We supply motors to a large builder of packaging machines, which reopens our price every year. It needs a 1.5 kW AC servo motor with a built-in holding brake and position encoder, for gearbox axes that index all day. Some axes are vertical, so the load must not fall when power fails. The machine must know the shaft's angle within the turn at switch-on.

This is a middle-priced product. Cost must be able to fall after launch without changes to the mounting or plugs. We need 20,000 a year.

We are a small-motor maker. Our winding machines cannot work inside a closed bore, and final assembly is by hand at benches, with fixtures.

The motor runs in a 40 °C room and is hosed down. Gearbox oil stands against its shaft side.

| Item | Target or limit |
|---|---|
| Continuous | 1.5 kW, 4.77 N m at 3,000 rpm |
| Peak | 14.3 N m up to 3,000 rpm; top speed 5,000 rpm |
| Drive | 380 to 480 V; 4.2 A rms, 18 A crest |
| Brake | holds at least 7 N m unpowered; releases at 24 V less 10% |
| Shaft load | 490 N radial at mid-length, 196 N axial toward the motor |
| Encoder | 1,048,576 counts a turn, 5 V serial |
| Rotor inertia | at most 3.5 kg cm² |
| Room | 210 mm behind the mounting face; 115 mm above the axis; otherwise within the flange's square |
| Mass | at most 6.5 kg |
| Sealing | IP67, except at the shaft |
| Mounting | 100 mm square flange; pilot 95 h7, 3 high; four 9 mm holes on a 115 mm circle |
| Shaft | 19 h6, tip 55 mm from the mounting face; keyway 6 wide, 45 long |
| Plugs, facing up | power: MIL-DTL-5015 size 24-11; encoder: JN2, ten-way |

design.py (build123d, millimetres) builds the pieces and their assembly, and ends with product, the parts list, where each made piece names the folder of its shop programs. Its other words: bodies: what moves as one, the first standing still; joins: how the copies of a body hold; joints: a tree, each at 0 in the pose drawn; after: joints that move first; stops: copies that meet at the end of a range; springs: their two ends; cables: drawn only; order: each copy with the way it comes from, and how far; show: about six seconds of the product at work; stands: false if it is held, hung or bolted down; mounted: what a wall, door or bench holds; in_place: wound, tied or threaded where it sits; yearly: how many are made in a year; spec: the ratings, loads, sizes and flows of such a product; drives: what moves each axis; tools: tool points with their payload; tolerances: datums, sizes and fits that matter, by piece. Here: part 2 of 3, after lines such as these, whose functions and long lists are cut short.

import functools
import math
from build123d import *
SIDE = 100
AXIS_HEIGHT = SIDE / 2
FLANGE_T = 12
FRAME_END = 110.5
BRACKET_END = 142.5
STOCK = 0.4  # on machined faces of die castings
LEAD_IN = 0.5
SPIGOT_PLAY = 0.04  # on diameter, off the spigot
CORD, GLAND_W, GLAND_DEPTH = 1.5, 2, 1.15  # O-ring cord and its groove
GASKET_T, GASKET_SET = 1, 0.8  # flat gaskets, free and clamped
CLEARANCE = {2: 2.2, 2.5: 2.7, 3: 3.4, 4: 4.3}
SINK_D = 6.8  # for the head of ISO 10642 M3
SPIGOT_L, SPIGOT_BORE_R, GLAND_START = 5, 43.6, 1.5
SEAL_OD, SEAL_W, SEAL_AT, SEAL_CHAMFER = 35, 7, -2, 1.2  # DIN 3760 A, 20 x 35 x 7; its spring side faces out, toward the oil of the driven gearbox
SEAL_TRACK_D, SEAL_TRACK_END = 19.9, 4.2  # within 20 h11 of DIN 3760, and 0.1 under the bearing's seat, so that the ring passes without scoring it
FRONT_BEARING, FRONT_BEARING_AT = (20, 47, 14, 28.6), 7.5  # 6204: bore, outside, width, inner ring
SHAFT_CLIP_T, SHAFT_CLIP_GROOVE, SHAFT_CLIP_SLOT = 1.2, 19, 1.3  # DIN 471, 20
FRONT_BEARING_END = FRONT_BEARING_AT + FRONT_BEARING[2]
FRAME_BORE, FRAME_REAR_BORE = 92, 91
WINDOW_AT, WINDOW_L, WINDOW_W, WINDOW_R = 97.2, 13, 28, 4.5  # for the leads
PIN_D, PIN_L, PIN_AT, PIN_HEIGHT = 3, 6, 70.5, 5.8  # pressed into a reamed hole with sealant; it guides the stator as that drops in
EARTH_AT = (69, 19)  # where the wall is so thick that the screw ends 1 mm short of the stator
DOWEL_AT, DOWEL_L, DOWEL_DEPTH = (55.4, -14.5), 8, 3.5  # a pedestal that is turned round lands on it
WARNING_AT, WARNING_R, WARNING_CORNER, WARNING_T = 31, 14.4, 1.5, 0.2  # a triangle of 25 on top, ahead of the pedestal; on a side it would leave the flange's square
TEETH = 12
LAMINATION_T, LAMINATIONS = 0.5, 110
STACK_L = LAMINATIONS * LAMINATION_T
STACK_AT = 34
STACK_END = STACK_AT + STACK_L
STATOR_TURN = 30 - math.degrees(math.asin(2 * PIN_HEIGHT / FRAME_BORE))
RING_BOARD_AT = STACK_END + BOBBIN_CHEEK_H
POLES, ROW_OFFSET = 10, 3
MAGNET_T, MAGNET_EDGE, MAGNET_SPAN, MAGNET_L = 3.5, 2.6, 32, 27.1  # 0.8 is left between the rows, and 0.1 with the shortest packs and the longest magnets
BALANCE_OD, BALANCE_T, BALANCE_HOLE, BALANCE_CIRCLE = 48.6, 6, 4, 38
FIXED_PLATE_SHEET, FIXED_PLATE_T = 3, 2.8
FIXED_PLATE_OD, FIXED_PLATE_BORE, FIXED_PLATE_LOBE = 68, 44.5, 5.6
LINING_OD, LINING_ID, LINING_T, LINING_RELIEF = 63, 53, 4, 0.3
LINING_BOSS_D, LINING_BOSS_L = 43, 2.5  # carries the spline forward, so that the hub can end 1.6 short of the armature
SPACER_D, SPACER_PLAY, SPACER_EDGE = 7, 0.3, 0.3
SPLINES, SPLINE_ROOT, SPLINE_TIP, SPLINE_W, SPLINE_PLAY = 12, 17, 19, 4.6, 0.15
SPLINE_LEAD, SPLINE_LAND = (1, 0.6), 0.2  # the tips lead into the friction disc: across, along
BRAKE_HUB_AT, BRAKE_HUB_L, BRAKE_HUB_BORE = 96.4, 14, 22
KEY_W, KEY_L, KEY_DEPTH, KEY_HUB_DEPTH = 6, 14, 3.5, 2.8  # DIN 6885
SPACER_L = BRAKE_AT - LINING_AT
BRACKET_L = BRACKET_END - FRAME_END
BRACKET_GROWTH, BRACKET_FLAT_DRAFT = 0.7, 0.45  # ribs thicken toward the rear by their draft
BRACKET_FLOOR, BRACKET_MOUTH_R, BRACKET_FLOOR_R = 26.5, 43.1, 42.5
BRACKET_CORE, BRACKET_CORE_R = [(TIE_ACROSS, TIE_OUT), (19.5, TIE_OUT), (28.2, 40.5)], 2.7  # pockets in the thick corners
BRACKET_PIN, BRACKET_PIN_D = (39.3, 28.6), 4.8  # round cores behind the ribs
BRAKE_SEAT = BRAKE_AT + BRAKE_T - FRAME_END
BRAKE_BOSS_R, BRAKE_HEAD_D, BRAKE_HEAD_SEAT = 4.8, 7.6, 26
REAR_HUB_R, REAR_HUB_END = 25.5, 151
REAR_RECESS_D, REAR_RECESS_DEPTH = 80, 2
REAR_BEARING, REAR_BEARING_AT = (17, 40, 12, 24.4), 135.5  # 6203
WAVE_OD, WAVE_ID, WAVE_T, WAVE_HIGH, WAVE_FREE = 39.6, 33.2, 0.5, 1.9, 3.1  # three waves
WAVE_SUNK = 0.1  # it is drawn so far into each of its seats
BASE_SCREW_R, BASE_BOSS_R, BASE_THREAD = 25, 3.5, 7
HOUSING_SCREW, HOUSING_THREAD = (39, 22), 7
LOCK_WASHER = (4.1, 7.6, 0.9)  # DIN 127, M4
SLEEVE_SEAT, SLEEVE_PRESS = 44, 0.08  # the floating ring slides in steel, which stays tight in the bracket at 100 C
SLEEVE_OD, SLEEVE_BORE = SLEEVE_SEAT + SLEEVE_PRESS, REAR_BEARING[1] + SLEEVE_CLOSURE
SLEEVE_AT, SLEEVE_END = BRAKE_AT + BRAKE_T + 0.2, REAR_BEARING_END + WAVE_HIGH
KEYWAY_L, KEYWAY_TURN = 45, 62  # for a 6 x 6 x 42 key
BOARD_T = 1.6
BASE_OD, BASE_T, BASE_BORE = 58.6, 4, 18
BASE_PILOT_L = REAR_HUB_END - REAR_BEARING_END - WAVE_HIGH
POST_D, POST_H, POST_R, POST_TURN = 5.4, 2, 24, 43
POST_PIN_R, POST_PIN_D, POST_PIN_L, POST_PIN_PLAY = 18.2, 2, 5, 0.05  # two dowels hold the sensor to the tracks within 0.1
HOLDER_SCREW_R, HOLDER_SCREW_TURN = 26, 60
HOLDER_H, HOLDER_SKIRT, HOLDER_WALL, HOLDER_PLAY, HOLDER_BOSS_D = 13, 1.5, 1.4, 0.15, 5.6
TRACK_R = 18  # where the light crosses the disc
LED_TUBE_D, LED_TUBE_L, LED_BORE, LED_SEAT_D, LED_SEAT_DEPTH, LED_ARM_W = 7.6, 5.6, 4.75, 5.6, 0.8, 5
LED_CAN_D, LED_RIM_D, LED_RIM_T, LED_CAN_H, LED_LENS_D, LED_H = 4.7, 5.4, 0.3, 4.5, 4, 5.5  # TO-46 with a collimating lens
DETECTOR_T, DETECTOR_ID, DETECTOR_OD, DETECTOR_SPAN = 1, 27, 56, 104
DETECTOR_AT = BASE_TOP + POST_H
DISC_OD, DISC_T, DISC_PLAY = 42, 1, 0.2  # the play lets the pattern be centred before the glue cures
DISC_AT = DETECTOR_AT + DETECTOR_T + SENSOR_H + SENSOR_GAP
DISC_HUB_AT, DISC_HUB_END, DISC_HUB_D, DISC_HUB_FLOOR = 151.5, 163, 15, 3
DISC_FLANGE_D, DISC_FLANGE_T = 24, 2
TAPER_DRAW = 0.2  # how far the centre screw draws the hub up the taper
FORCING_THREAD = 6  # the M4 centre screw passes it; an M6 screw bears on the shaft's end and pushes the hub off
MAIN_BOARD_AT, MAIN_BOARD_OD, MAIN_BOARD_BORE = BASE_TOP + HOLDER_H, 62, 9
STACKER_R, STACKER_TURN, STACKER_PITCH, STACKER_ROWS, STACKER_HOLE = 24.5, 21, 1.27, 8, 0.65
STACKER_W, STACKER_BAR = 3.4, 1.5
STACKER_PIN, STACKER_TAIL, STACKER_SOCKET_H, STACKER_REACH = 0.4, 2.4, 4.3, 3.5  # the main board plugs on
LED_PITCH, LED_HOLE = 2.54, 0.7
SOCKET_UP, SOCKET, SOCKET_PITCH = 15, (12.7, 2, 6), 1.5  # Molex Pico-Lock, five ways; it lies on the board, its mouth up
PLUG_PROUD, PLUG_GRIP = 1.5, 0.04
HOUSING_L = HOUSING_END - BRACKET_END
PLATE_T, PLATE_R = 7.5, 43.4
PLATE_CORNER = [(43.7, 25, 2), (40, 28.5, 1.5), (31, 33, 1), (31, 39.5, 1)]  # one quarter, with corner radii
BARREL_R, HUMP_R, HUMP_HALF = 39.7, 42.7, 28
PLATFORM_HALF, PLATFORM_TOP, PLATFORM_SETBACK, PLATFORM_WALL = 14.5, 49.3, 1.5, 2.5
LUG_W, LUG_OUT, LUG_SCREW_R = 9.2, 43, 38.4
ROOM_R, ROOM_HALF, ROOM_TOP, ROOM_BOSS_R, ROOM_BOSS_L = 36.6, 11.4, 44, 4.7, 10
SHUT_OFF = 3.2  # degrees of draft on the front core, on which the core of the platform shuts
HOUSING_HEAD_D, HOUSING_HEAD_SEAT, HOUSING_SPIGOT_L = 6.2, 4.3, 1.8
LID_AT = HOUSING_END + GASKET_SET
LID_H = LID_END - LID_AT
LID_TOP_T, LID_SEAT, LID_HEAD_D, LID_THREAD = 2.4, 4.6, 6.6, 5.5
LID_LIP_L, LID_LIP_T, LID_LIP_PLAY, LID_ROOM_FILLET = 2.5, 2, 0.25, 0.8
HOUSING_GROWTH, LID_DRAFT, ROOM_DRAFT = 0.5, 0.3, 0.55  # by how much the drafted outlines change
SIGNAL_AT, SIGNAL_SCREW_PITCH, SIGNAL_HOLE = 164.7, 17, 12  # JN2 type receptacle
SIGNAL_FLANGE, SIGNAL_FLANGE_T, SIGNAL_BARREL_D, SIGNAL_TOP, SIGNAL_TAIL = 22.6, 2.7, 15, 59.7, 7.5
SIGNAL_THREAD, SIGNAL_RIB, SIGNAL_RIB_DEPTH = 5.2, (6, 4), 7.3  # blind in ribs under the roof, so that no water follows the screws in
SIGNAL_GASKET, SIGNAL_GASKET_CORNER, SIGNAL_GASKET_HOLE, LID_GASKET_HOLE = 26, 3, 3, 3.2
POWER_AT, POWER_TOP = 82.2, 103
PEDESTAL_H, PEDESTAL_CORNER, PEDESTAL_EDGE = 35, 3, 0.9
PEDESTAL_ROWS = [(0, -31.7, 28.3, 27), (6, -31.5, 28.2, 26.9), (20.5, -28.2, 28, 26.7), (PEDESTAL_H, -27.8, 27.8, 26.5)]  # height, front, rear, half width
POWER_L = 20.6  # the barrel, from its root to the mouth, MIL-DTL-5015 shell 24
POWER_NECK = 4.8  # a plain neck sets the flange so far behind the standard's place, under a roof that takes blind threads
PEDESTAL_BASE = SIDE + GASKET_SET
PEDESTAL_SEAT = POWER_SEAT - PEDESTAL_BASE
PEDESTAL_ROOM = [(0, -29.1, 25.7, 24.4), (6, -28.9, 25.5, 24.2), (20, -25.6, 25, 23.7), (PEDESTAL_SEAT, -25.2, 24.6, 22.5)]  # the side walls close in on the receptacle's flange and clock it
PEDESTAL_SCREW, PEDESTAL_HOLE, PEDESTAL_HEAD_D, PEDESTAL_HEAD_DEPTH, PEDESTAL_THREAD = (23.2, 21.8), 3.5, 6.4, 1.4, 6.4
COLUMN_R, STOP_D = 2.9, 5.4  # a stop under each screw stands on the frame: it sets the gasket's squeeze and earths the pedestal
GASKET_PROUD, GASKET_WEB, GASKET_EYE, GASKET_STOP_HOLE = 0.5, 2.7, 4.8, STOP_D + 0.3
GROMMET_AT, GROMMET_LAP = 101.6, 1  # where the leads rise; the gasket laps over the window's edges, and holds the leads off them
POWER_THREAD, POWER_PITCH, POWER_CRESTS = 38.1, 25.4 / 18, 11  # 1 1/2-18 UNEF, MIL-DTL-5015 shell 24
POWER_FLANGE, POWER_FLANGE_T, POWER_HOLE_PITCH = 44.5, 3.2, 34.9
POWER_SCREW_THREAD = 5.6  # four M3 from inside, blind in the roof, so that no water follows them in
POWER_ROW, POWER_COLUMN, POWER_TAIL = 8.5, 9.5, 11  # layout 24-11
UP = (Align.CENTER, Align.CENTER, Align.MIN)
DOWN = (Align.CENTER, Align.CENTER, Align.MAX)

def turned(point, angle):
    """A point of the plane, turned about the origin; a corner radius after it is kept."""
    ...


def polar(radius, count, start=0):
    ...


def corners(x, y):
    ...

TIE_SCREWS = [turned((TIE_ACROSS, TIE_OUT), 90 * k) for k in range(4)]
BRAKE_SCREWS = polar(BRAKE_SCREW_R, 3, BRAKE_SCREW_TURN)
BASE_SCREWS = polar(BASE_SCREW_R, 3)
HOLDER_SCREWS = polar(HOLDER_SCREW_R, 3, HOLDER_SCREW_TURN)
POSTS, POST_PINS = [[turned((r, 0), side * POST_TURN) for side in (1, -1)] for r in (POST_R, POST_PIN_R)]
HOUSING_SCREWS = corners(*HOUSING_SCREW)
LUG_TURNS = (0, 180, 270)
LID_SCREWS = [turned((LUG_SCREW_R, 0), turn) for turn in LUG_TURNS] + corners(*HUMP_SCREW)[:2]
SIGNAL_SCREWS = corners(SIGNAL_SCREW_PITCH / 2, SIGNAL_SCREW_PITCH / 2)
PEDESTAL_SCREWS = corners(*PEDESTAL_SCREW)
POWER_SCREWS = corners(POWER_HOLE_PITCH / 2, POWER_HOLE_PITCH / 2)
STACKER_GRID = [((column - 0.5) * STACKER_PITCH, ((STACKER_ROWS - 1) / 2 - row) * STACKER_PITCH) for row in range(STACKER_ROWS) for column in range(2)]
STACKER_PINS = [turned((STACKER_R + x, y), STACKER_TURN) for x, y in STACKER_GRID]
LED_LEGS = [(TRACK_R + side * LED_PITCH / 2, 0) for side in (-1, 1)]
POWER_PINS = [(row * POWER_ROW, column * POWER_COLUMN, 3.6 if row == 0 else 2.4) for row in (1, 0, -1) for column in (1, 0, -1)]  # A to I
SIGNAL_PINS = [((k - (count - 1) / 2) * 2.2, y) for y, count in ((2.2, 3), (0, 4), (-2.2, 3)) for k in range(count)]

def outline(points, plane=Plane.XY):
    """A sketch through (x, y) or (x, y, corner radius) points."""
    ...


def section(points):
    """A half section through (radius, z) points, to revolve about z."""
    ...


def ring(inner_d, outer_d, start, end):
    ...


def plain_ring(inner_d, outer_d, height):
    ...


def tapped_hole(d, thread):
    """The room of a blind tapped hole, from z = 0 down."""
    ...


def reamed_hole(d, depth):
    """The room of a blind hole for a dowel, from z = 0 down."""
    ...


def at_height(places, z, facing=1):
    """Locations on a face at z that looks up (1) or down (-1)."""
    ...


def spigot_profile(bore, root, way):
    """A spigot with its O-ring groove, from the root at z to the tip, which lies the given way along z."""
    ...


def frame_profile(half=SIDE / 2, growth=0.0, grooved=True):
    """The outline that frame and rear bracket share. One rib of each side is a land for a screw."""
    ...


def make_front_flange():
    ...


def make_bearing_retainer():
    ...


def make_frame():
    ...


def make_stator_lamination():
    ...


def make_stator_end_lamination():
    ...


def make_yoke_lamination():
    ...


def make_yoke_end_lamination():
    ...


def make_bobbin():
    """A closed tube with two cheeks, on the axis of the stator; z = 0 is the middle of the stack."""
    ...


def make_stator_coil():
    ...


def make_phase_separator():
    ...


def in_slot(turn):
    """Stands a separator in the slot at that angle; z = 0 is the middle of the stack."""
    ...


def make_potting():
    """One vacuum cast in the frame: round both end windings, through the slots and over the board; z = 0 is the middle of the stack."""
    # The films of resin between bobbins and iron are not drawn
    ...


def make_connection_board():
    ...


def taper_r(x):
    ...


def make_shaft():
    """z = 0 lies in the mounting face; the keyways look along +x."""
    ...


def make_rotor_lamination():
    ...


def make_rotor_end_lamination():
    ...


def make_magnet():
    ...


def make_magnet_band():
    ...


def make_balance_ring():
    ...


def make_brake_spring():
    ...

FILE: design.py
def fixed_plate_sketch():
    with BuildSketch() as sketch:
        Circle(FIXED_PLATE_OD / 2)
        with Locations(*BRAKE_SCREWS):
            Circle(FIXED_PLATE_LOBE)
        fillet([v for v in sketch.vertices() if abs(math.hypot(v.X, v.Y) - FIXED_PLATE_OD / 2) < 0.01 and abs(v.Y) > 0.01], 4)
    return sketch.sketch


def make_fixed_plate():
    with BuildPart() as plate:
        extrude(fixed_plate_sketch(), FIXED_PLATE_T)
        Hole(FIXED_PLATE_BORE / 2)
        with Locations(*BRAKE_SCREWS):
            Hole(CLEARANCE[4] / 2)
    return plate.part


def make_brake_spacer():
    with BuildPart() as spacer:
        revolve(ring(CLEARANCE[4], SPACER_D, 0, SPACER_L), Axis.Z)
        chamfer(spacer.edges().filter_by(GeomType.CIRCLE).group_by(SortBy.RADIUS)[-1], SPACER_EDGE)
    return spacer.part


def spline_sketch(play=0.0):
    with BuildSketch() as sketch:
        Circle(SPLINE_ROOT + play)
        with PolarLocations(SPLINE_ROOT, SPLINES):
            RectangleRounded(2 * (SPLINE_TIP - SPLINE_ROOT + play), SPLINE_W + 2 * play, 0.6 + play)
        fillet([v for v in sketch.vertices() if abs(math.hypot(v.X, v.Y) - SPLINE_ROOT - play) < 0.01], 0.6 - play)
    return sketch.sketch


def friction_disc_moulding(stock):
    """With stock on the two faces that rub."""
    spline = spline_sketch(SPLINE_PLAY)
    with BuildPart() as disc:
        with BuildSketch(Plane.XY.offset(LINING_T / 2)):  # drafted both ways from the middle
            Circle(LINING_OD / 2)
            add(spline, mode=Mode.SUBTRACT)
        extrude(amount=LINING_T / 2 + LINING_BOSS_L, both=True, taper=1)
        boss, land, rim = LINING_BOSS_D / 2, LINING_ID / 2, LINING_OD
        revolve(section([(boss, -LINING_BOSS_L), (rim, -LINING_BOSS_L), (rim, -stock), (land, -stock), (land, LINING_RELIEF), (boss + 0.1, LINING_RELIEF)]), Axis.Z, mode=Mode.SUBTRACT)
        floor, top = LINING_T - LINING_RELIEF, LINING_T + LINING_BOSS_L
        revolve(section([(0, floor), (land, floor), (land, LINING_T + stock), (rim, LINING_T + stock), (rim, top), (0, top)]), Axis.Z, mode=Mode.SUBTRACT)
    return disc.part


def make_friction_disc():
    return friction_disc_moulding(0)


def hub_bore_sketch(stock=0.0):
    with BuildSketch() as sketch:
        Circle(BRAKE_HUB_BORE / 2 - stock)
        RectangleRounded(BRAKE_HUB_BORE / 2 + KEY_HUB_DEPTH, KEY_W + 0.06, 0.25, align=(Align.MIN, Align.CENTER))
    return sketch.sketch


def brake_hub_compact(stock):
    """With stock in the bore."""
    edge, (across, deep) = SPLINE_TIP - SPLINE_LAND, SPLINE_LEAD
    with BuildPart() as hub:
        extrude(spline_sketch(), BRAKE_HUB_L)
        extrude(hub_bore_sketch(stock), BRAKE_HUB_L, mode=Mode.SUBTRACT)
        revolve(section([(edge - across, BRAKE_HUB_L), (edge, BRAKE_HUB_L - deep), (edge + 1, BRAKE_HUB_L - deep), (edge + 1, BRAKE_HUB_L)]), Axis.Z, mode=Mode.SUBTRACT)
    return hub.part


def make_brake_hub():
    return brake_hub_compact(0)


# ---------------------------------------------------------------- rear bracket
def bracket_core_profile():
    """The cored seat of the sleeve."""
    seat, start, end = SLEEVE_SEAT / 2 - STOCK, BRAKE_SEAT - STOCK, SLEEVE_END - FRAME_END - STOCK
    return [(0, start), (seat + 0.1, start), (seat - 0.6, end), (0, end)]


@functools.cache
def bracket_casting():
    """z = 0 is the face on the frame."""
    tip, spigot, seat = -SPIGOT_L - STOCK, FRAME_REAR_BORE / 2 + STOCK, BRAKE_SEAT - STOCK
    floor, end, bore = BRACKET_L - REAR_RECESS_DEPTH, REAR_HUB_END - FRAME_END + STOCK, REAR_BEARING[1] / 2 - STOCK
    with BuildPart() as casting:
        loft([outline(frame_profile(SIDE / 2 - BRACKET_FLAT_DRAFT), Plane.XY.offset(-STOCK)), outline(frame_profile(growth=BRACKET_GROWTH), Plane.XY.offset(BRACKET_L + STOCK))], ruled=True)
        revolve(section([(0, tip), (spigot - 0.1, tip), (spigot + 0.1, 0), (0, 0)]), Axis.Z)
        revolve(section([(0, tip), (BRACKET_MOUTH_R, tip), (BRACKET_FLOOR_R, BRACKET_FLOOR, 1), (REAR_HUB_R + 0.4, BRACKET_FLOOR, 1.5), (REAR_HUB_R, seat), (0, seat)]), Axis.Z, mode=Mode.SUBTRACT)
        with Locations(*at_height(BRAKE_SCREWS, seat)):  # pads that carry the brake
            Cone(BRAKE_BOSS_R, BRAKE_BOSS_R + 0.4, BRACKET_FLOOR - seat, align=UP)
        with Locations(*at_height(BRAKE_SCREWS, floor)):
            Cone(BRAKE_HEAD_D / 2 - STOCK, BRAKE_HEAD_D / 2 - STOCK / 2, floor - BRAKE_HEAD_SEAT - STOCK, align=DOWN, mode=Mode.SUBTRACT)
        for turn in (0, 180):
            for core in (BRACKET_CORE, [(-x, y) for x, y in BRACKET_CORE[::-1]]):
                extrude(offset(outline([turned(p, turn) for p in core], Plane.XY.offset(-STOCK)), BRACKET_CORE_R, mode=Mode.PRIVATE), BRACKET_FLOOR, taper=1, mode=Mode.SUBTRACT)
        with Locations(*at_height(corners(*BRACKET_PIN), -STOCK)):
            Cone(BRACKET_PIN_D / 2, BRACKET_PIN_D / 2 - 0.45, BRACKET_FLOOR, align=UP, mode=Mode.SUBTRACT)
        rim = REAR_RECESS_D / 2 - STOCK
        revolve(section([(REAR_HUB_R + 0.5, floor, 1), (rim - 0.2, floor), (rim, BRACKET_L + STOCK), (REAR_HUB_R + 0.4, BRACKET_L + STOCK)]), Axis.Z, mode=Mode.SUBTRACT)
        with Locations((0, 0, floor)):  # bearing hub, with bosses for the encoder base
            Cone(REAR_HUB_R + 0.55, REAR_HUB_R, end - floor, align=UP)
            with Locations(*BASE_SCREWS):
                Cone(BASE_BOSS_R + 0.5, BASE_BOSS_R, end - floor, align=UP)
        revolve(section(bracket_core_profile()), Axis.Z, mode=Mode.SUBTRACT)
        revolve(section([(0, floor), (bore - 0.4, floor), (bore + 0.1, end), (0, end)]), Axis.Z, mode=Mode.SUBTRACT)
    return casting.part


def bracket_seat_profile():
    """The sleeve's seat and shoulder, then the bore that pilots the encoder base."""
    seat, bore, step, end = SLEEVE_SEAT / 2, REAR_BEARING[1] / 2, SLEEVE_END - FRAME_END, REAR_HUB_END - FRAME_END
    return [(seat + LEAD_IN, BRAKE_SEAT), (seat, BRAKE_SEAT + LEAD_IN), (seat, step), (bore, step), (bore, end - 0.3), (bore + 0.3, end)]


def sleeve_profiles(stock=0.0):
    """Outside and bore, each from the front end, before the sleeve is pressed in."""
    outer, inner, end, c = SLEEVE_OD / 2 + stock, SLEEVE_BORE / 2 - stock, SLEEVE_END - SLEEVE_AT, 0.3
    return [(outer - c, 0), (outer, c), (outer, end - LEAD_IN), (outer - LEAD_IN, end)], [(inner + c, 0), (inner, c), (inner, end - c), (inner + c, end)]


def make_bearing_sleeve():
    outside, bore = sleeve_profiles()
    with BuildPart() as sleeve:
        revolve(section([*outside, *bore[::-1]]), Axis.Z)
    return sleeve.part


def make_rear_bracket():
    end, recess = REAR_HUB_END - FRAME_END, REAR_RECESS_D / 2
    hub, gland = BASE_SCREW_R + BASE_BOSS_R + 1, BRACKET_L - GLAND_DEPTH
    with BuildPart() as bracket:
        add(bracket_casting())
        revolve(section([(SIDE, 0), *spigot_profile(FRAME_REAR_BORE, 0, -1), (0, -SPIGOT_L), (0, -SPIGOT_L - 1), (SIDE, -SPIGOT_L - 1)]), Axis.Z, mode=Mode.SUBTRACT)
        revolve(section([(0, BRAKE_SEAT - 1), (BRACKET_FLOOR_R, BRAKE_SEAT - 1), (BRACKET_FLOOR_R, BRAKE_SEAT), *bracket_seat_profile(), (hub, end), (hub, end + 1), (0, end + 1)]), Axis.Z, mode=Mode.SUBTRACT)
        floor = BRACKET_L - REAR_RECESS_DEPTH
        revolve(section([(recess - 2, floor), (recess, floor), (recess, gland), (recess + GLAND_W, gland), (recess + GLAND_W, BRACKET_L), (SIDE, BRACKET_L), (SIDE, BRACKET_L + 1), (recess - 2, BRACKET_L + 1)]), Axis.Z, mode=Mode.SUBTRACT)
        with Locations(*TIE_SCREWS):
            Hole(CLEARANCE[4] / 2)
        with Locations(*at_height(BRAKE_SCREWS, floor)):
            CounterBoreHole(CLEARANCE[4] / 2, BRAKE_HEAD_D / 2, floor - BRAKE_HEAD_SEAT, floor - BRAKE_SEAT)
        with Locations(*at_height(HOUSING_SCREWS, BRACKET_L)):
            add(tapped_hole(3, HOUSING_THREAD), mode=Mode.SUBTRACT)
        with Locations(*at_height(BASE_SCREWS, end)):
            add(tapped_hole(3, BASE_THREAD), mode=Mode.SUBTRACT)
    return bracket.part


# ---------------------------------------------------------------- encoder
@functools.cache
def base_casting():
    """z = 0 is the face on the bearing hub."""
    pilot, tip = REAR_BEARING[1] / 2 + STOCK, -BASE_PILOT_L - STOCK
    with BuildPart() as casting:
        revolve(section([(BASE_BORE / 2, -STOCK), (WAVE_ID / 2 - 0.4, -STOCK), (WAVE_ID / 2 - 0.2, tip), (pilot - 0.1, tip), (pilot, -STOCK),
                         (BASE_OD / 2 + 0.1, -STOCK), (BASE_OD / 2 - 0.1, BASE_T, 0.5), (BASE_BORE / 2 + 0.4, BASE_T, 0.5)]), Axis.Z)
        with BuildSketch(Plane.XY.offset(BASE_T)):  # each post takes a screw and a dowel
            for screw, pin in zip(POSTS, POST_PINS):
                SlotArc(Edge.make_line(pin, screw), POST_D + 0.4)
        extrude(amount=POST_H + STOCK, taper=5)
    return casting.part


def base_pilot_profile():
    pilot = (REAR_BEARING[1] - SPIGOT_PLAY) / 2
    return [(pilot - 0.3, -BASE_PILOT_L), (pilot, -BASE_PILOT_L + 0.3), (pilot, 0)]


def make_encoder_base():
    with BuildPart() as base:
        add(base_casting())
        revolve(section([(0, -BASE_PILOT_L), *base_pilot_profile(), (BASE_OD, 0), (BASE_OD, -BASE_T), (0, -BASE_T)]), Axis.Z, mode=Mode.SUBTRACT)
        split(bisect_by=Plane.XY.offset(BASE_T + POST_H), keep=Keep.BOTTOM)
        with Locations(*at_height(BASE_SCREWS, BASE_T)):
            CounterSinkHole(CLEARANCE[3] / 2, SINK_D / 2, counter_sink_angle=90)
        with Locations(*HOLDER_SCREWS):
            Hole(2.5 / 2)
        with Locations(*POSTS):
            Hole(2 / 2)
        with Locations(*at_height(POST_PINS, BASE_T + POST_H)):
            add(reamed_hole(POST_PIN_D, POST_PIN_L - DETECTOR_T), mode=Mode.SUBTRACT)
    return base.part


def disc_hub_profiles():
    """Outside and taper, each from the open end, where z = 0."""
    r, end, seat, c = DISC_HUB_D / 2, DISC_HUB_END - DISC_HUB_AT, DISC_AT - DISC_HUB_AT, 0.3
    flange, floor = DISC_FLANGE_D / 2, end - DISC_HUB_FLOOR
    outside = [(r - c, 0), (r, c), (r, seat - DISC_FLANGE_T), (flange - c, seat - DISC_FLANGE_T), (flange, seat - DISC_FLANGE_T + c),
               (flange, seat - c), (flange - c, seat), (r - DISC_PLAY / 2, seat), (r - DISC_PLAY / 2, end - c), (r - DISC_PLAY / 2 - c, end)]
    bore = lambda z: taper_r(DISC_HUB_AT + TAPER_DRAW + z)
    return outside, [(bore(0) + c, 0), (bore(c), c), (bore(floor), floor)]


def make_disc_hub():
    outside, taper = disc_hub_profiles()
    with BuildPart() as hub:
        revolve(section([*outside, (0, outside[-1][1]), (0, taper[-1][1]), *taper[::-1]]), Axis.Z)
        Hole(FORCING_THREAD / 2)
    return hub.part


def make_code_disc():
    return plain_ring(DISC_HUB_D, DISC_OD, DISC_T)


@functools.cache
def make_led_holder():
    """A dust ring that carries the LED and the main board; z = 0 is the top of the encoder base."""
    inner, lean = BASE_OD / 2 + HOLDER_PLAY, 0.2
    with BuildPart() as holder:
        revolve(section([(inner, -HOLDER_SKIRT), (inner + HOLDER_WALL - lean, -HOLDER_SKIRT), (inner + HOLDER_WALL, HOLDER_H), (inner - lean, HOLDER_H)]), Axis.Z)
        with BuildSketch(Plane.XY.offset(HOLDER_H)):  # bosses, each on a web
            with PolarLocations(HOLDER_SCREW_R, 3, HOLDER_SCREW_TURN):
                Circle(HOLDER_BOSS_D / 2)
                Rectangle(inner - HOLDER_SCREW_R + 0.5, HOLDER_WALL, align=(Align.MIN, Align.CENTER))
        extrude(amount=-HOLDER_H, taper=0.6)
        with Locations((TRACK_R, 0, HOLDER_H)):  # the LED's tube on a ribbed arm
            Cone(LED_TUBE_D / 2 - 0.1, LED_TUBE_D / 2, LED_TUBE_L, align=DOWN)
        for width, depth in ((LED_ARM_W, HOLDER_WALL), (HOLDER_WALL, LED_TUBE_L - 1)):
            with BuildSketch(Plane.XY.offset(HOLDER_H)):
                with Locations((TRACK_R, 0)):
                    Rectangle(inner - TRACK_R + 0.5, width, align=(Align.MIN, Align.CENTER))
            extrude(amount=-depth, taper=1)
        with Locations((TRACK_R, 0, HOLDER_H)):
            Cone(LED_BORE / 2, LED_BORE / 2 + 0.06, LED_TUBE_L, align=DOWN, mode=Mode.SUBTRACT)
            Cylinder(LED_SEAT_D / 2, LED_SEAT_DEPTH, align=DOWN, mode=Mode.SUBTRACT)
        with Locations(*HOLDER_SCREWS):
            Cone(CLEARANCE[2.5] / 2, CLEARANCE[2.5] / 2 + 0.15, HOLDER_H, align=UP, mode=Mode.SUBTRACT)
    return holder.part


def make_detector_board():
    with BuildPart() as board:
        with BuildSketch() as sketch:
            Circle(DETECTOR_OD / 2)
            Circle(DETECTOR_ID / 2, mode=Mode.SUBTRACT)
            Polygon((0, 0), *[turned((DETECTOR_OD, 0), side * DETECTOR_SPAN / 2) for side in (-1, 1)], align=None, mode=Mode.INTERSECT)
            fillet(sketch.vertices(), 1)
            with Locations(*POSTS):
                Circle(CLEARANCE[2] / 2, mode=Mode.SUBTRACT)
            with Locations(*POST_PINS):
                Circle((POST_PIN_D + POST_PIN_PLAY) / 2, mode=Mode.SUBTRACT)
            with Locations(*STACKER_PINS):
                Circle(STACKER_HOLE / 2, mode=Mode.SUBTRACT)
        extrude(amount=DETECTOR_T)
    return board.part


def make_main_board():
    with BuildPart() as board:
        with BuildSketch():
            Circle(MAIN_BOARD_OD / 2)
            for places, d in (([(0, 0)], MAIN_BOARD_BORE), (HOLDER_SCREWS, CLEARANCE[2.5]), (STACKER_PINS, STACKER_HOLE), (LED_LEGS, LED_HOLE)):
                with Locations(*places):
                    Circle(d / 2, mode=Mode.SUBTRACT)
        extrude(amount=BOARD_T)
    return board.part


# ---------------------------------------------------------------- encoder housing and lid
def blend(sketch, radius):
    """Rounds every corner of the sketch that is being built."""
    def sharp(vertex):
        a, b = [e.tangent_at(Vector(vertex)) for e in sketch.edges() if any((Vector(v) - Vector(vertex)).length < 1e-5 for v in e.vertices())]
        return abs(a.dot(b)) < 0.999
    fillet([v for v in sketch.vertices() if sharp(v)], radius)

def cover_sketch(z=0.0, growth=0.0, top=PLATFORM_TOP):
    """The outline of housing and lid where they meet: barrel, hump, platform and three screw lugs."""
    with BuildSketch(Plane.XY.offset(z)) as sketch:
        Circle(HUMP_R + growth)
        Rectangle(2 * (HUMP_HALF + growth), top, align=(Align.CENTER, Align.MIN), mode=Mode.INTERSECT)
        Circle(BARREL_R + growth)
        Rectangle(2 * (PLATFORM_HALF + growth), top + growth, align=(Align.CENTER, Align.MIN))
        for turn in LUG_TURNS:
            with Locations(Rot(0, 0, turn)):
                Rectangle(LUG_OUT + growth, LUG_W + 2 * growth, align=(Align.MIN, Align.CENTER))
        blend(sketch, 1.2)
    return sketch.sketch


def room_sketch(z=0.0, inset=0.0):
    """The opening that the lid closes."""
    with BuildSketch(Plane.XY.offset(z)) as sketch:
        Circle(ROOM_R - inset)
        Rectangle(2 * (ROOM_HALF - inset), ROOM_TOP - inset, align=(Align.CENTER, Align.MIN))
        with Locations(*LID_SCREWS):
            Circle(ROOM_BOSS_R + inset, mode=Mode.SUBTRACT)
        blend(sketch, 1.6)
    return sketch.sketch


def housing_core_profile():
    """The room in front of the screw bosses."""
    tip, meet = -HOUSING_SPIGOT_L - STOCK, HOUSING_L - ROOM_BOSS_L
    return [(0, tip), (ROOM_R + (meet - tip) * math.tan(math.radians(SHUT_OFF)), tip), (ROOM_R, meet), (0, meet)]


def platform_setback():
    """The room in front of the platform."""
    with BuildPart() as room:
        with BuildSketch(Plane.XY.offset(PLATE_T)):
            Rectangle(3 * PLATFORM_HALF, SIDE, align=(Align.CENTER, Align.MIN))
            Circle(PLATE_R, mode=Mode.SUBTRACT)
        extrude(amount=PLATFORM_SETBACK)
    return room.part


@functools.cache
def housing_casting():
    """z = 0 is the face on the rear bracket."""
    end, spigot, tip = HOUSING_L + STOCK, REAR_RECESS_D / 2 + STOCK, -HOUSING_SPIGOT_L - STOCK
    front_wall = PLATE_T + PLATFORM_SETBACK + PLATFORM_WALL
    upper = PLATE_CORNER + [(-x, y, r) for x, y, r in PLATE_CORNER[::-1]]
    ears = outline(upper + [turned(p, 180) for p in upper])
    with BuildPart() as casting:
        with BuildSketch(Plane.XY.offset(PLATE_T)) as plate:
            Circle(PLATE_R)
            add(ears)
            fillet([v for v in plate.vertices() if abs(math.hypot(v.X, v.Y) - PLATE_R) < 0.01], 4)
        extrude(amount=-PLATE_T - STOCK, taper=1.7)
        loft([cover_sketch(z, growth, PLATFORM_TOP + STOCK / 2) for z, growth in ((PLATE_T, HOUSING_GROWTH), (end, 0))], ruled=True)
        add(platform_setback(), mode=Mode.SUBTRACT)
        revolve(section([(0, tip), (spigot - 0.1, tip), (spigot, 0), (0, 0)]), Axis.Z)
        revolve(section(housing_core_profile()), Axis.Z, mode=Mode.SUBTRACT)
        loft([room_sketch(HOUSING_L - ROOM_BOSS_L, ROOM_DRAFT), room_sketch(end)], ruled=True, mode=Mode.SUBTRACT)
        with BuildSketch(Plane.XY.offset(HOUSING_L - ROOM_BOSS_L)):  # the platform is hollow up to its front wall
            with Locations((0, ROOM_TOP - 0.7)):
                RectangleRounded(2 * ROOM_HALF - 1.4, ROOM_HALF + 2, 1.4, align=(Align.CENTER, Align.MAX))
        extrude(amount=front_wall - HOUSING_L + ROOM_BOSS_L, taper=2.2, mode=Mode.SUBTRACT)
        with BuildSketch(Plane.XY.offset(HOUSING_L - LID_LIP_L)):  # ribs for the receptacle's screws
            with Locations(*corners(SIGNAL_SCREW_PITCH / 2 + 1.2, PLATFORM_TOP - SIGNAL_RIB_DEPTH)[:2]):
                RectangleRounded(*SIGNAL_RIB, 1, align=(Align.CENTER, Align.MIN))
        extrude(amount=front_wall - HOUSING_L + LID_LIP_L - 0.5, taper=-1)
    return casting.part


def housing_spigot_profile():
    r = (REAR_RECESS_D - SPIGOT_PLAY) / 2
    return [(r - 0.4, -HOUSING_SPIGOT_L), (r, -HOUSING_SPIGOT_L + 0.4), (r, 0)]


def make_encoder_housing():
    top = Plane((0, PLATFORM_TOP, SIGNAL_AT - BRACKET_END), x_dir=(0, 0, 1), z_dir=(0, 1, 0))
    with BuildPart() as housing:
        add(housing_casting())
        revolve(section([(0, -HOUSING_SPIGOT_L), *housing_spigot_profile(), (SIDE, 0), (SIDE, -PLATE_T), (0, -PLATE_T)]), Axis.Z, mode=Mode.SUBTRACT)
        split(bisect_by=Plane.XY.offset(HOUSING_L), keep=Keep.BOTTOM)
        split(bisect_by=top, keep=Keep.BOTTOM)
        with Locations(*at_height(HOUSING_SCREWS, PLATE_T)):
            CounterBoreHole(CLEARANCE[3] / 2, HOUSING_HEAD_D / 2, PLATE_T - HOUSING_HEAD_SEAT)
        with Locations(*at_height(LID_SCREWS, HOUSING_L)):
            add(tapped_hole(3, LID_THREAD), mode=Mode.SUBTRACT)
        with BuildSketch(top):
            Circle(SIGNAL_HOLE / 2)
        extrude(amount=-SIGNAL_RIB_DEPTH, mode=Mode.SUBTRACT)
        with Locations(*[top.location * Pos(*place) for place in SIGNAL_SCREWS]):
            add(tapped_hole(2.5, SIGNAL_THREAD), mode=Mode.SUBTRACT)
    return housing.part


def lid_room():
    with BuildPart() as room:
        loft([room_sketch(-LID_LIP_L, LID_LIP_T), room_sketch(LID_H - LID_TOP_T, LID_LIP_T + ROOM_DRAFT)], ruled=True)
        fillet(room.faces().sort_by(Axis.Z)[-1].edges(), LID_ROOM_FILLET)
    return room.part


@functools.cache
def make_encoder_lid():
    """z = 0 is the face on the gasket."""
    with BuildPart() as lid:
        loft([cover_sketch(), cover_sketch(LID_H, -LID_DRAFT)], ruled=True)
        fillet(lid.faces().sort_by(Axis.Z)[-1].edges(), 0.7)
        loft([room_sketch(-LID_LIP_L, 2 * LID_LIP_PLAY), room_sketch(0, LID_LIP_PLAY)], ruled=True)  # a lip that finds the opening
        add(lid_room(), mode=Mode.SUBTRACT)
        with BuildSketch(Plane.XY.offset(LID_SEAT)):  # the screw heads are sunk, at the lugs in open notches
            with Locations(*LID_SCREWS[len(LUG_TURNS):]):
                Circle(LID_HEAD_D / 2)
            for turn in LUG_TURNS:
                with Locations(Rot(0, 0, turn) * Pos(LUG_SCREW_R + LID_HEAD_D / 2, 0)):
                    RectangleRounded(2 * LID_HEAD_D, LUG_W + 0.6, LID_HEAD_D / 2)
        extrude(amount=LID_H - LID_SEAT, taper=-6, mode=Mode.SUBTRACT)
        with Locations(*LID_SCREWS):
            Cone(CLEARANCE[3] / 2, CLEARANCE[3] / 2 + 0.35, LID_SEAT, align=UP, mode=Mode.SUBTRACT)
    return lid.part


def make_lid_gasket():
    with BuildPart() as gasket:
        extrude(cover_sketch(), GASKET_T)
        extrude(room_sketch(), GASKET_T, mode=Mode.SUBTRACT)
        with Locations(*LID_SCREWS):
            Hole(LID_GASKET_HOLE / 2)
    return gasket.part


def make_receptacle_gasket():
    with BuildPart() as gasket:
        with BuildSketch():
            RectangleRounded(SIGNAL_GASKET, SIGNAL_GASKET, SIGNAL_GASKET_CORNER)
            Circle(SIGNAL_HOLE / 2, mode=Mode.SUBTRACT)
            with Locations(*SIGNAL_SCREWS):
                Circle(SIGNAL_GASKET_HOLE / 2, mode=Mode.SUBTRACT)
        extrude(amount=GASKET_T)
    return gasket.part


# ---------------------------------------------------------------- power pedestal
def pedestal_section(z, front, rear, half, corner=PEDESTAL_CORNER):
    return outline([(x, y, corner) for x, y in ((front, -half), (rear, -half), (rear, half), (front, half))], Plane.XY.offset(z))


def corner_blocks(reach):
    """What stands round the four screws, out to the corners."""
    with BuildSketch() as sketch:
        for x, y in PEDESTAL_SCREWS:
            with Locations((x + math.copysign(reach, x), y + math.copysign(reach, y))):
                RectangleRounded(4 * reach, 4 * reach, reach)
    return sketch.sketch


def pedestal_room():
    gland = POWER_THREAD / 2 + GLAND_W
    with BuildPart() as room:
        loft([pedestal_section(*row, 1.5) for row in PEDESTAL_ROOM], ruled=True)
        extrude(corner_blocks(COLUMN_R), PEDESTAL_SEAT, taper=-1.7, mode=Mode.SUBTRACT)
        revolve(section([(0, PEDESTAL_SEAT), (gland + 0.2, PEDESTAL_SEAT), (gland, PEDESTAL_SEAT + GLAND_DEPTH), (POWER_THREAD / 2 + 0.1, PEDESTAL_SEAT + GLAND_DEPTH), (0, PEDESTAL_SEAT + GLAND_DEPTH)]), Axis.Z)
    return room.part


@functools.cache
def pedestal_shell():
    """Upright, on the axis of the receptacle; z = 0 is the face on the gasket."""
    with BuildPart() as shell:
        loft([pedestal_section(*row) for row in PEDESTAL_ROWS], ruled=True)
        fillet(shell.faces().sort_by(Axis.Z)[-1].edges(), PEDESTAL_EDGE)
        add(pedestal_room(), mode=Mode.SUBTRACT)
        with Locations((0, 0, PEDESTAL_H)):
            Cone(POWER_THREAD / 2 + 0.1, POWER_THREAD / 2 + 0.35, PEDESTAL_H - PEDESTAL_SEAT - GLAND_DEPTH, align=DOWN, mode=Mode.SUBTRACT)
            with Locations(*PEDESTAL_SCREWS):
                Cone(PEDESTAL_HEAD_D / 2 - 0.2, PEDESTAL_HEAD_D / 2, PEDESTAL_HEAD_DEPTH, align=DOWN, mode=Mode.SUBTRACT)
        with Locations(*PEDESTAL_SCREWS):
            Cone(STOP_D / 2 - 0.1, STOP_D / 2, GASKET_SET, align=DOWN)
    return shell.part


def make_power_pedestal():
    with BuildPart() as pedestal:
        add(pedestal_shell())
        with Locations(*PEDESTAL_SCREWS):
            Hole(PEDESTAL_HOLE / 2)
        with Locations(*at_height(POWER_SCREWS, PEDESTAL_SEAT, -1)):
            add(tapped_hole(3, POWER_SCREW_THREAD), mode=Mode.SUBTRACT)
    return pedestal.part


def pedestal_gasket_profiles():
    """The outline, which stands a little proud of the pedestal, and the one opening for earth lug and leads."""
    _, front, rear, half = PEDESTAL_ROWS[0]
    x, y = (v - GASKET_EYE for v in PEDESTAL_SCREW)
    rim = [(end + math.copysign(GASKET_PROUD, end), side * (half + GASKET_PROUD), PEDESTAL_CORNER) for end, side in ((front, -1), (rear, -1), (rear, 1), (front, 1))]
    front, half, lip = front + GASKET_WEB, half - GASKET_WEB, WINDOW_W / 2 - GROMMET_LAP
    step, rear = [WINDOW_AT - POWER_AT + way * (WINDOW_L / 2 - GROMMET_LAP) for way in (-1, 1)]
    upper = [(rear, lip, PEDESTAL_CORNER), (step, lip, PEDESTAL_CORNER), (step, half, PEDESTAL_CORNER), (-x, half, 1), (-x, y, GASKET_EYE), (front, y, 1)]
    return rim, upper + [(u, -v, r) for u, v, r in upper[::-1]]


def make_pedestal_gasket():
    rim, opening = pedestal_gasket_profiles()
    with BuildPart() as gasket:
        extrude(outline(rim), GASKET_T)
        extrude(outline(opening), GASKET_T, mode=Mode.SUBTRACT)
        with Locations(*PEDESTAL_SCREWS):
            Hole(GASKET_STOP_HOLE / 2)
    return gasket.part


# ---------------------------------------------------------------- bought parts
SOCKET_HEADS = {3: (5.5, 3, 2.5), 4: (7, 4, 3)}  # ISO 4762: diameter, height, key
BUTTON_HEADS = {4: (7.6, 2.2, 2.5)}  # ISO 7380; low, to clear the potting
PAN_HEADS = {2: (4, 1.6), 2.5: (5, 2.1), 3: (5.6, 2.4)}  # ISO 7045: diameter, height


def shank_profile(d, length):
    return [(0, -length), (0.39 * d, -length), (d / 2, 0.12 * d - length)]


@functools.cache
def make_socket_screw(d, length):
    head, height, key = SOCKET_HEADS[d]
    with BuildPart() as screw:
        revolve(section([*shank_profile(d, length), (d / 2, 0), (head / 2, 0), (head / 2, 0.9 * height), (0.45 * head, height), (0, height)]), Axis.Z)
        with BuildSketch(Plane.XY.offset(height)):
            RegularPolygon(key / 2, 6, major_radius=False)
        extrude(amount=-0.55 * height, mode=Mode.SUBTRACT)
    return screw.part


@functools.cache
def make_pan_screw(d, length):
    head, height = PAN_HEADS[d]
    with BuildPart() as screw:
        revolve(section([*shank_profile(d, length), (d / 2, 0), (head / 2, 0), (head / 2, height, 0.55 * height), (0, height)]), Axis.Z)
        with BuildSketch(Plane.XY.offset(height)):
            for turn in (0, 90):
                Rectangle(0.55 * head, 0.13 * head, rotation=turn)
        extrude(amount=-0.55 * height, mode=Mode.SUBTRACT)
    return screw.part


def make_button_screw(d, length):
    head, height, key = BUTTON_HEADS[d]
    with BuildPart() as screw:
        with BuildSketch(Plane.XZ):
            with BuildLine():
                Polyline((0.2 * head, height), (0, height), *shank_profile(d, length), (d / 2, 0), (head / 2, 0), (head / 2, 0.15 * height))
                RadiusArc((0.2 * head, height), (head / 2, 0.15 * height), 0.6 * head)
            make_face()
        revolve(axis=Axis.Z)
        with BuildSketch(Plane.XY.offset(height)):
            RegularPolygon(key / 2, 6, major_radius=False)
        extrude(amount=-0.6 * height, mode=Mode.SUBTRACT)
    return screw.part


def make_countersunk_screw(d, length):
    with BuildPart() as screw:
        revolve(section([*shank_profile(d, length), (d / 2, -0.62 * d), (1.12 * d, 0), (0, 0)]), Axis.Z)
        with BuildSketch():
            RegularPolygon(d / 3, 6, major_radius=False)
        extrude(amount=-0.44 * d, mode=Mode.SUBTRACT)
    return screw.part


def make_lock_washer():
    with BuildPart() as washer:
        add(plain_ring(*LOCK_WASHER))
        Box(LOCK_WASHER[1], 0.3, LOCK_WASHER[2], align=(Align.MIN, Align.CENTER, Align.MIN), mode=Mode.SUBTRACT)
    return washer.part


BALL_SHARE, BEARING_EDGE, BEARING_SEAL_T = 0.59, 0.3, 0.8  # a ball's share of the bearing's section


def make_inner_ring(bore, outside, width, land):
    with BuildPart() as inner:
        revolve(ring(bore, land, 0, width), Axis.Z)
        chamfer(inner.edges().filter_by(GeomType.CIRCLE).group_by(SortBy.RADIUS)[0], BEARING_EDGE)
        with Locations((0, 0, width / 2)):
            Torus((bore + outside) / 4, BALL_SHARE * (outside - bore) / 4 + 0.01, mode=Mode.SUBTRACT)
    return inner.part


def make_outer_ring(bore, outside, width, land):
    """With the seals, and the ring that balls and cage sweep."""
    with BuildPart() as outer:
        revolve(ring(bore + outside - land, outside, 0, width), Axis.Z)
        chamfer(outer.edges().filter_by(GeomType.CIRCLE).group_by(SortBy.RADIUS)[-1], BEARING_EDGE)
        for z in (BEARING_EDGE, width - BEARING_EDGE - BEARING_SEAL_T):
            revolve(ring(land + 0.2, bore + outside - land, z, z + BEARING_SEAL_T), Axis.Z)
        with Locations((0, 0, width / 2)):
            Torus((bore + outside) / 4, BALL_SHARE * (outside - bore) / 4)
    return outer.part


def make_o_ring(bore):
    with BuildPart() as o_ring:
        Torus((bore + CORD) / 2, CORD / 2)
    return o_ring.part


def make_shaft_seal():
    r, h, w = SEAL_TRACK_D / 2, (SEAL_OD - SEAL_TRACK_D) / 2, SEAL_W
    case = [(0.93, 0), (1, 0.1), (1, 0.9), (0.93, 1), (0.76, 1), (0.72, 0.95), (0.72, 0.28)]
    lip = [(0.3, 0.28), (0.25, 0.42), (0.3, 0.56), (0.3, 0.76), (0.36, 0.8), (0.36, 0.88), (0.3, 0.95), (0.23, 0.95), (0, 0.72), (0.205, 0.28), (0.22, 0)]
    with BuildPart() as seal:
        revolve(section([*[(r + a * h, b * w) for a, b in case], *[(r + a * w, b * w) for a, b in lip]]), Axis.Z)
        with Locations((0, 0, 0.66 * w)):
            Torus(r + 0.34 * w, 0.07 * w)  # garter spring
    return seal.part


def make_wave_washer():
    wave = (WAVE_HIGH - WAVE_T) / 2 + WAVE_SUNK
    rim = lambda d: Edge.make_spline([(*turned((d / 2, 0), a), wave + wave * math.cos(math.radians(3 * a))) for a in range(0, 360, 10)], periodic=True)
    with BuildPart() as washer:
        extrude(Face.make_surface_from_curves(rim(WAVE_ID), rim(WAVE_OD)), amount=WAVE_T, dir=(0, 0, 1))
    return washer.part


def make_shaft_circlip():
    inner, lug, width, hole, gap = SHAFT_CLIP_GROOVE / 2, 4, 2.6, 2, 3.6
    across = gap / 2 + lug / 2
    with BuildPart() as clip:
        with BuildSketch() as flat:
            with Locations((0, 0.2 * width)):
                Circle(inner + 0.8 * width)
            with Locations((-across, -0.6 * inner), (across, -0.6 * inner)):
                Rectangle(lug, inner + lug, align=(Align.CENTER, Align.MAX))
            Circle(inner + lug, mode=Mode.INTERSECT)
            Circle(inner, mode=Mode.SUBTRACT)
            Rectangle(gap, inner + 2 * lug, align=(Align.CENTER, Align.MAX), mode=Mode.SUBTRACT)
            fillet(flat.vertices(), 0.15 * width)
            down = math.sqrt((inner + lug - hole) ** 2 - across**2)
            with Locations((-across, -down), (across, -down)):
                Circle(hole / 2, mode=Mode.SUBTRACT)
        extrude(amount=SHAFT_CLIP_T)
    return clip.part


def make_hub_key():
    with BuildPart() as key:
        with BuildSketch():
            SlotOverall(KEY_L, KEY_W)
        extrude(amount=KEY_W)
        chamfer(key.edges().filter_by(Plane.XY), 0.3)
    return key.part


def make_dowel(d, length):
    with BuildPart() as pin:
        Cylinder(d / 2, length, align=UP)
        chamfer(pin.edges().filter_by(GeomType.CIRCLE), d / 10)
    return pin.part


LUG_PALM, LUG_T, LUG_REACH, LUG_TUBE = 8, 0.8, 14, 4.2  # ring terminal DIN 46234 4-2.5


def make_earth_lug():
    with BuildPart() as lug:
        with BuildSketch():
            Circle(LUG_PALM / 2)
            Rectangle(LUG_REACH / 2 + 1, LUG_TUBE, align=(Align.MIN, Align.CENTER))
            Circle(CLEARANCE[4] / 2, mode=Mode.SUBTRACT)
        extrude(amount=LUG_T)
        with BuildSketch(Plane.YZ.offset(LUG_REACH / 2)):
            with Locations((0, LUG_TUBE / 2 + 0.01)):
                Circle(LUG_TUBE / 2 - 0.01)
                Circle(1.3, mode=Mode.SUBTRACT)
        extrude(amount=LUG_REACH / 2)
    return lug.part


def make_warning_label():
    with BuildPart() as label:
        extrude(outline([(*p, WARNING_CORNER) for p in polar(WARNING_R, 3, 90)]), WARNING_T)
    return label.part


def make_led():
    rim, can = LED_RIM_D / 2, LED_CAN_D / 2
    with BuildPart() as led:
        with BuildSketch(Plane.XZ):
            with BuildLine():
                Polyline((0, LED_H), (0, 0), (rim, 0), (rim, LED_RIM_T), (can, LED_RIM_T), (can, LED_CAN_H), (LED_LENS_D / 2, LED_CAN_H))
                TangentArc((0, LED_H), (LED_LENS_D / 2, LED_CAN_H), tangent=(1, 0))
            make_face()
        revolve(axis=Axis.Z)
        with GridLocations(LED_PITCH, 1, 2, 1):
            Cylinder(0.22, BOARD_T + 1.5, align=DOWN)
    return led.part


def make_board_stacker():
    height = MAIN_BOARD_AT - STACKER_SOCKET_H - DETECTOR_AT - DETECTOR_T
    with BuildPart() as stacker:
        with Locations((0, 0, 0), (0, 0, height - STACKER_BAR - 0.2)):
            Box(STACKER_W, STACKER_ROWS * STACKER_PITCH, STACKER_BAR, align=UP)
        with Locations(*at_height(STACKER_GRID, -STACKER_TAIL)):
            Box(STACKER_PIN, STACKER_PIN, STACKER_TAIL + height + STACKER_REACH, align=UP)
    return stacker.part


def make_stacker_socket():
    """z = 0 is the face on the board; the pins come in from below."""
    with BuildPart() as socket:
        Box(STACKER_W, STACKER_ROWS * STACKER_PITCH, STACKER_SOCKET_H, align=DOWN)
        with Locations(*STACKER_GRID):
            Box(STACKER_PIN, STACKER_PIN / 2, STACKER_TAIL, align=UP)
        with Locations(*at_height(STACKER_GRID, -STACKER_SOCKET_H)):
            Box(STACKER_PIN, STACKER_PIN, STACKER_REACH + 0.4, align=UP, mode=Mode.SUBTRACT)
    return socket.part


def plug_body(play=0.0):
    """What enters the socket, with its two keys."""
    length, width, _ = SOCKET
    with BuildSketch(Plane.XY.offset(1)) as sketch:
        Rectangle(length - 3.5 + play, width - 0.7 + play)
        with Locations((0, 0.25)):
            Rectangle(length - 1.9 + play, 0.6 + play)
    return sketch.sketch


def make_board_socket():
    with BuildPart() as socket:
        Box(*SOCKET, align=UP)
        extrude(plug_body(-PLUG_GRIP), SOCKET[2], mode=Mode.SUBTRACT)
    return socket.part


def make_lead_plug():
    with BuildPart() as plug:
        extrude(plug_body(), SOCKET[2] + PLUG_PROUD - 1)
        with Locations((0, 0, SOCKET[2])):
            Box(SOCKET[0] - 1, SOCKET[1] - 0.4, PLUG_PROUD, align=UP)
    return plug.part


POWER_FLANGE_HOLE, POWER_FLANGE_R = 3.7, 27.8  # the flange's corners are cropped to pass the pedestal's screws
POWER_BORE, POWER_FLOOR = 33.4, 5
INSERT_COLLAR = (POWER_BORE + 1.6, -2, 1)  # locks the insert in the shell: diameter, from, to


def make_power_shell():
    """z = 0 is the root of the barrel; the neck and the flange lie under it."""
    # The turns of the thread are drawn as rings
    crest, root, last = POWER_THREAD / 2, POWER_THREAD / 2 - 0.6 * POWER_PITCH, POWER_L - 1.8
    first = last - POWER_CRESTS * POWER_PITCH
    thread = [p for k in range(POWER_CRESTS) for p in ((root, first + k * POWER_PITCH), (crest, first + (k + 0.5) * POWER_PITCH))]
    with BuildPart() as shell:
        with BuildSketch(Plane.XY.offset(-POWER_NECK)):
            Rectangle(POWER_FLANGE, POWER_FLANGE)
            Circle(POWER_FLANGE_R, mode=Mode.INTERSECT)
            Circle(POWER_BORE / 2, mode=Mode.SUBTRACT)
            with Locations(*POWER_SCREWS):
                Circle(POWER_FLANGE_HOLE / 2, mode=Mode.SUBTRACT)
        extrude(amount=-POWER_FLANGE_T)
        revolve(section([(POWER_BORE / 2, -POWER_NECK), (crest, -POWER_NECK), (crest, first - POWER_PITCH / 2), *thread, (root, last), (root, POWER_L, 0.8), (POWER_BORE / 2, POWER_L)]), Axis.Z)
        revolve(ring(0, *INSERT_COLLAR), Axis.Z, mode=Mode.SUBTRACT)
        with Locations((POWER_BORE / 2, 0, POWER_FLOOR)):  # polarising key
            Box(2, 3, POWER_L - POWER_FLOOR - 1, align=UP)
    return shell.part


def make_power_pins():
    with BuildPart() as pins:
        for x, y, d in POWER_PINS:
            with Locations((x, y, -POWER_TAIL)):
                Cylinder(d / 2, POWER_TAIL + POWER_L - 3, align=UP)
            with Locations((x, y)):  # a collar holds each pin in the insert
                Cylinder(d / 2 + 0.7, POWER_FLOOR / 2, align=UP)
        fillet(pins.edges().group_by(Axis.Z)[-1], 1.1)
    return pins.part


def make_power_insert():
    with BuildPart() as insert:
        revolve(ring(0, POWER_BORE, -POWER_TAIL / 2, POWER_FLOOR), Axis.Z)
        revolve(ring(0, *INSERT_COLLAR), Axis.Z)
        add(make_power_pins(), mode=Mode.SUBTRACT)
    return insert.part


SIGNAL_L = SIGNAL_TOP - PLATFORM_TOP - GASKET_SET


def make_signal_pins():
    with BuildPart() as pins:
        with Locations(*at_height(SIGNAL_PINS, -SIGNAL_TAIL)):
            Cylinder(0.4, SIGNAL_TAIL + SIGNAL_L - 2, align=UP)
        with Locations(*SIGNAL_PINS):  # a collar holds each pin in the shell
            Cylinder(0.8, SIGNAL_FLANGE_T, align=DOWN)
    return pins.part


def make_signal_shell():
    """z = 0 is the underside of the flange."""
    r, body = SIGNAL_BARREL_D / 2, SIGNAL_HOLE / 2 - 0.2
    with BuildPart() as shell:
        with BuildSketch():
            RectangleRounded(SIGNAL_FLANGE, SIGNAL_FLANGE, 1.5)
            with Locations(*SIGNAL_SCREWS):
                Circle(CLEARANCE[2.5] / 2, mode=Mode.SUBTRACT)
        extrude(amount=SIGNAL_FLANGE_T)
        revolve(section([(0, 2 - SIGNAL_TAIL), (body, 2 - SIGNAL_TAIL), (body, 0), (r, 0), (r, SIGNAL_L), (r - 1.2, SIGNAL_L), (r - 1.2, SIGNAL_FLANGE_T), (0, SIGNAL_FLANGE_T)]), Axis.Z)
        with Locations((0, r - 1.2, SIGNAL_FLANGE_T)):  # polarising key
            Box(1.5, 1.4, SIGNAL_L - SIGNAL_FLANGE_T - 0.5, align=UP)
        with Locations((0, -r, SIGNAL_FLANGE_T + 0.6), (0, r, SIGNAL_FLANGE_T + 0.6)):  # catches for the plug's latch ring
            Box(6, 1, SIGNAL_L - SIGNAL_FLANGE_T - 3.4, align=UP, mode=Mode.SUBTRACT)
        add(make_signal_pins(), mode=Mode.SUBTRACT)
    return shell.part


# ---------------------------------------------------------------- assembly
def along(x, turn=0.0, place=(0, 0), facing=1):
    """Sets a piece with its z along the motor (facing -1: toward the shaft's tip), x from the mounting face."""
    on_axis = Plane((x, 0, AXIS_HEIGHT), x_dir=(0, 1, 0), z_dir=(1, 0, 0)).location
    return on_axis * Rot(0, 0, turn) * Pos(*place) * Rot(0 if facing > 0 else 180, 0, 0)


TOOTH_TURNS = [STATOR_TURN + 360 * k / TEETH for k in range(TEETH)]
PACK = LAMINATIONS // 2  # sheets in each of the rotor's two packs, whose end sheets meet in the middle
STACK_MIDDLE = STACK_AT + STACK_L / 2
ROTOR_PACKS = [(STACK_AT, 1), (STACK_END, -1)]
MAGNET_PLACES = [(STACK_AT + row * (STACK_L - MAGNET_L), KEYWAY_TURN + (row - 0.5) * ROW_OFFSET + 360 * k / POLES) for row in (0, 1) for k in range(POLES)]
GASKET_SUNK = (GASKET_T - GASKET_SET) / 2
SIGNAL_SEAT = AXIS_HEIGHT + PLATFORM_TOP + GASKET_SET
SPIGOT_GLAND = GLAND_START + GLAND_W / 2
O_RINGS = {"Flange": 89.5, "Bracket": 88.5, "Housing": 80, "Receptacle": 38}

if __name__ == "__main__":
    stator_lamination, yoke_lamination = make_stator_lamination(), make_yoke_lamination()
    rotor_lamination, rotor_end, magnet = make_rotor_lamination(), make_rotor_end_lamination(), make_magnet()
    coil, separator, post_pin = make_stator_coil(), make_phase_separator(), make_dowel(POST_PIN_D, POST_PIN_L)
    balance_ring, spring, spacer = make_balance_ring(), make_brake_spring(), make_brake_spacer()
    lock_washer, sunk_screw, plate_screw = make_lock_washer(), make_countersunk_screw(3, 10), make_button_screw(4, 20)
    earth = Pos(*EARTH_AT, SIDE)
    socket = along(MAIN_BOARD_AT + BOARD_T + SOCKET[1] / 2, place=(0, SOCKET_UP)) * Rot(-90, 0, 0)
    assembly = Compound(children=[
        along(0) * make_front_flange(),  # Front flange-1
        along(FLANGE_T) * make_frame(),  # Frame-1
        along(FRAME_END) * make_rear_bracket(),  # Rear bracket-1
        along(BRACKET_END) * make_encoder_housing(),  # Encoder housing-1
        along(LID_AT) * make_encoder_lid(),  # Encoder lid-1
        Pos(POWER_AT, 0, PEDESTAL_BASE) * make_power_pedestal(),  # Power pedestal-1
        *[along(STACK_AT + k * LAMINATION_T, STATOR_TURN) * stator_lamination for k in range(LAMINATIONS - 1)],  # Stator lamination
        along(STACK_END - LAMINATION_T, STATOR_TURN) * make_stator_end_lamination(),  # Stator end lamination-1
        *[along(STACK_AT + k * LAMINATION_T, STATOR_TURN) * yoke_lamination for k in range(LAMINATIONS - 1)],  # Yoke lamination
        along(STACK_END - LAMINATION_T, STATOR_TURN) * make_yoke_end_lamination(),  # Yoke end lamination-1
        *[along(STACK_MIDDLE, turn) * make_bobbin() for turn in TOOTH_TURNS],  # Bobbin
        *[along(STACK_MIDDLE, turn) * coil for turn in TOOTH_TURNS],  # Stator coil
        *[along(STACK_MIDDLE) * in_slot(turn + 180 / TEETH) * separator for turn in TOOTH_TURNS],  # Phase separator
        along(STACK_MIDDLE, STATOR_TURN) * make_potting(),  # Potting-1
        along(RING_BOARD_AT, STATOR_TURN) * make_connection_board(),  # Connection board-1
        Location((PIN_AT, -SIDE / 2, AXIS_HEIGHT + PIN_HEIGHT), (-90, 0, 0)) * make_dowel(PIN_D, PIN_L),  # Stator pin-1
        Pos(*DOWEL_AT, SIDE - DOWEL_DEPTH) * make_dowel(PIN_D, DOWEL_L),  # Pedestal dowel-1
        along(0, KEYWAY_TURN) * make_shaft(),  # Shaft-1
        *[along(x + way * k * LAMINATION_T, KEYWAY_TURN, facing=way) * rotor_lamination for x, way in ROTOR_PACKS for k in range(PACK - 1)],  # Rotor lamination
        *[along(STACK_MIDDLE - way * LAMINATION_T, KEYWAY_TURN, facing=way) * rotor_end for _, way in ROTOR_PACKS],  # Rotor end lamination
        *[along(x, turn) * magnet for x, turn in MAGNET_PLACES],  # Magnet
        along(STACK_AT) * make_magnet_band(),  # Magnet band-1
        *[along(x, KEYWAY_TURN) * balance_ring for x in (STACK_AT - BALANCE_T, STACK_END)],  # Balance ring
        along(FRONT_BEARING_AT) * make_inner_ring(*FRONT_BEARING),  # Front bearing inner ring-1
        along(FRONT_BEARING_AT) * make_outer_ring(*FRONT_BEARING),  # Front bearing outer ring-1
        along(FRONT_BEARING_END) * make_bearing_retainer(),  # Bearing retainer-1
        along(FRONT_BEARING_AT - SHAFT_CLIP_T) * make_shaft_circlip(),  # Shaft circlip-1
        along(SEAL_AT + SEAL_W, facing=-1) * make_shaft_seal(),  # Shaft seal-1
        along(SLEEVE_AT) * make_bearing_sleeve(),  # Bearing sleeve-1
        along(REAR_BEARING_AT) * make_inner_ring(*REAR_BEARING),  # Rear bearing inner ring-1
        along(REAR_BEARING_AT) * make_outer_ring(*REAR_BEARING),  # Rear bearing outer ring-1
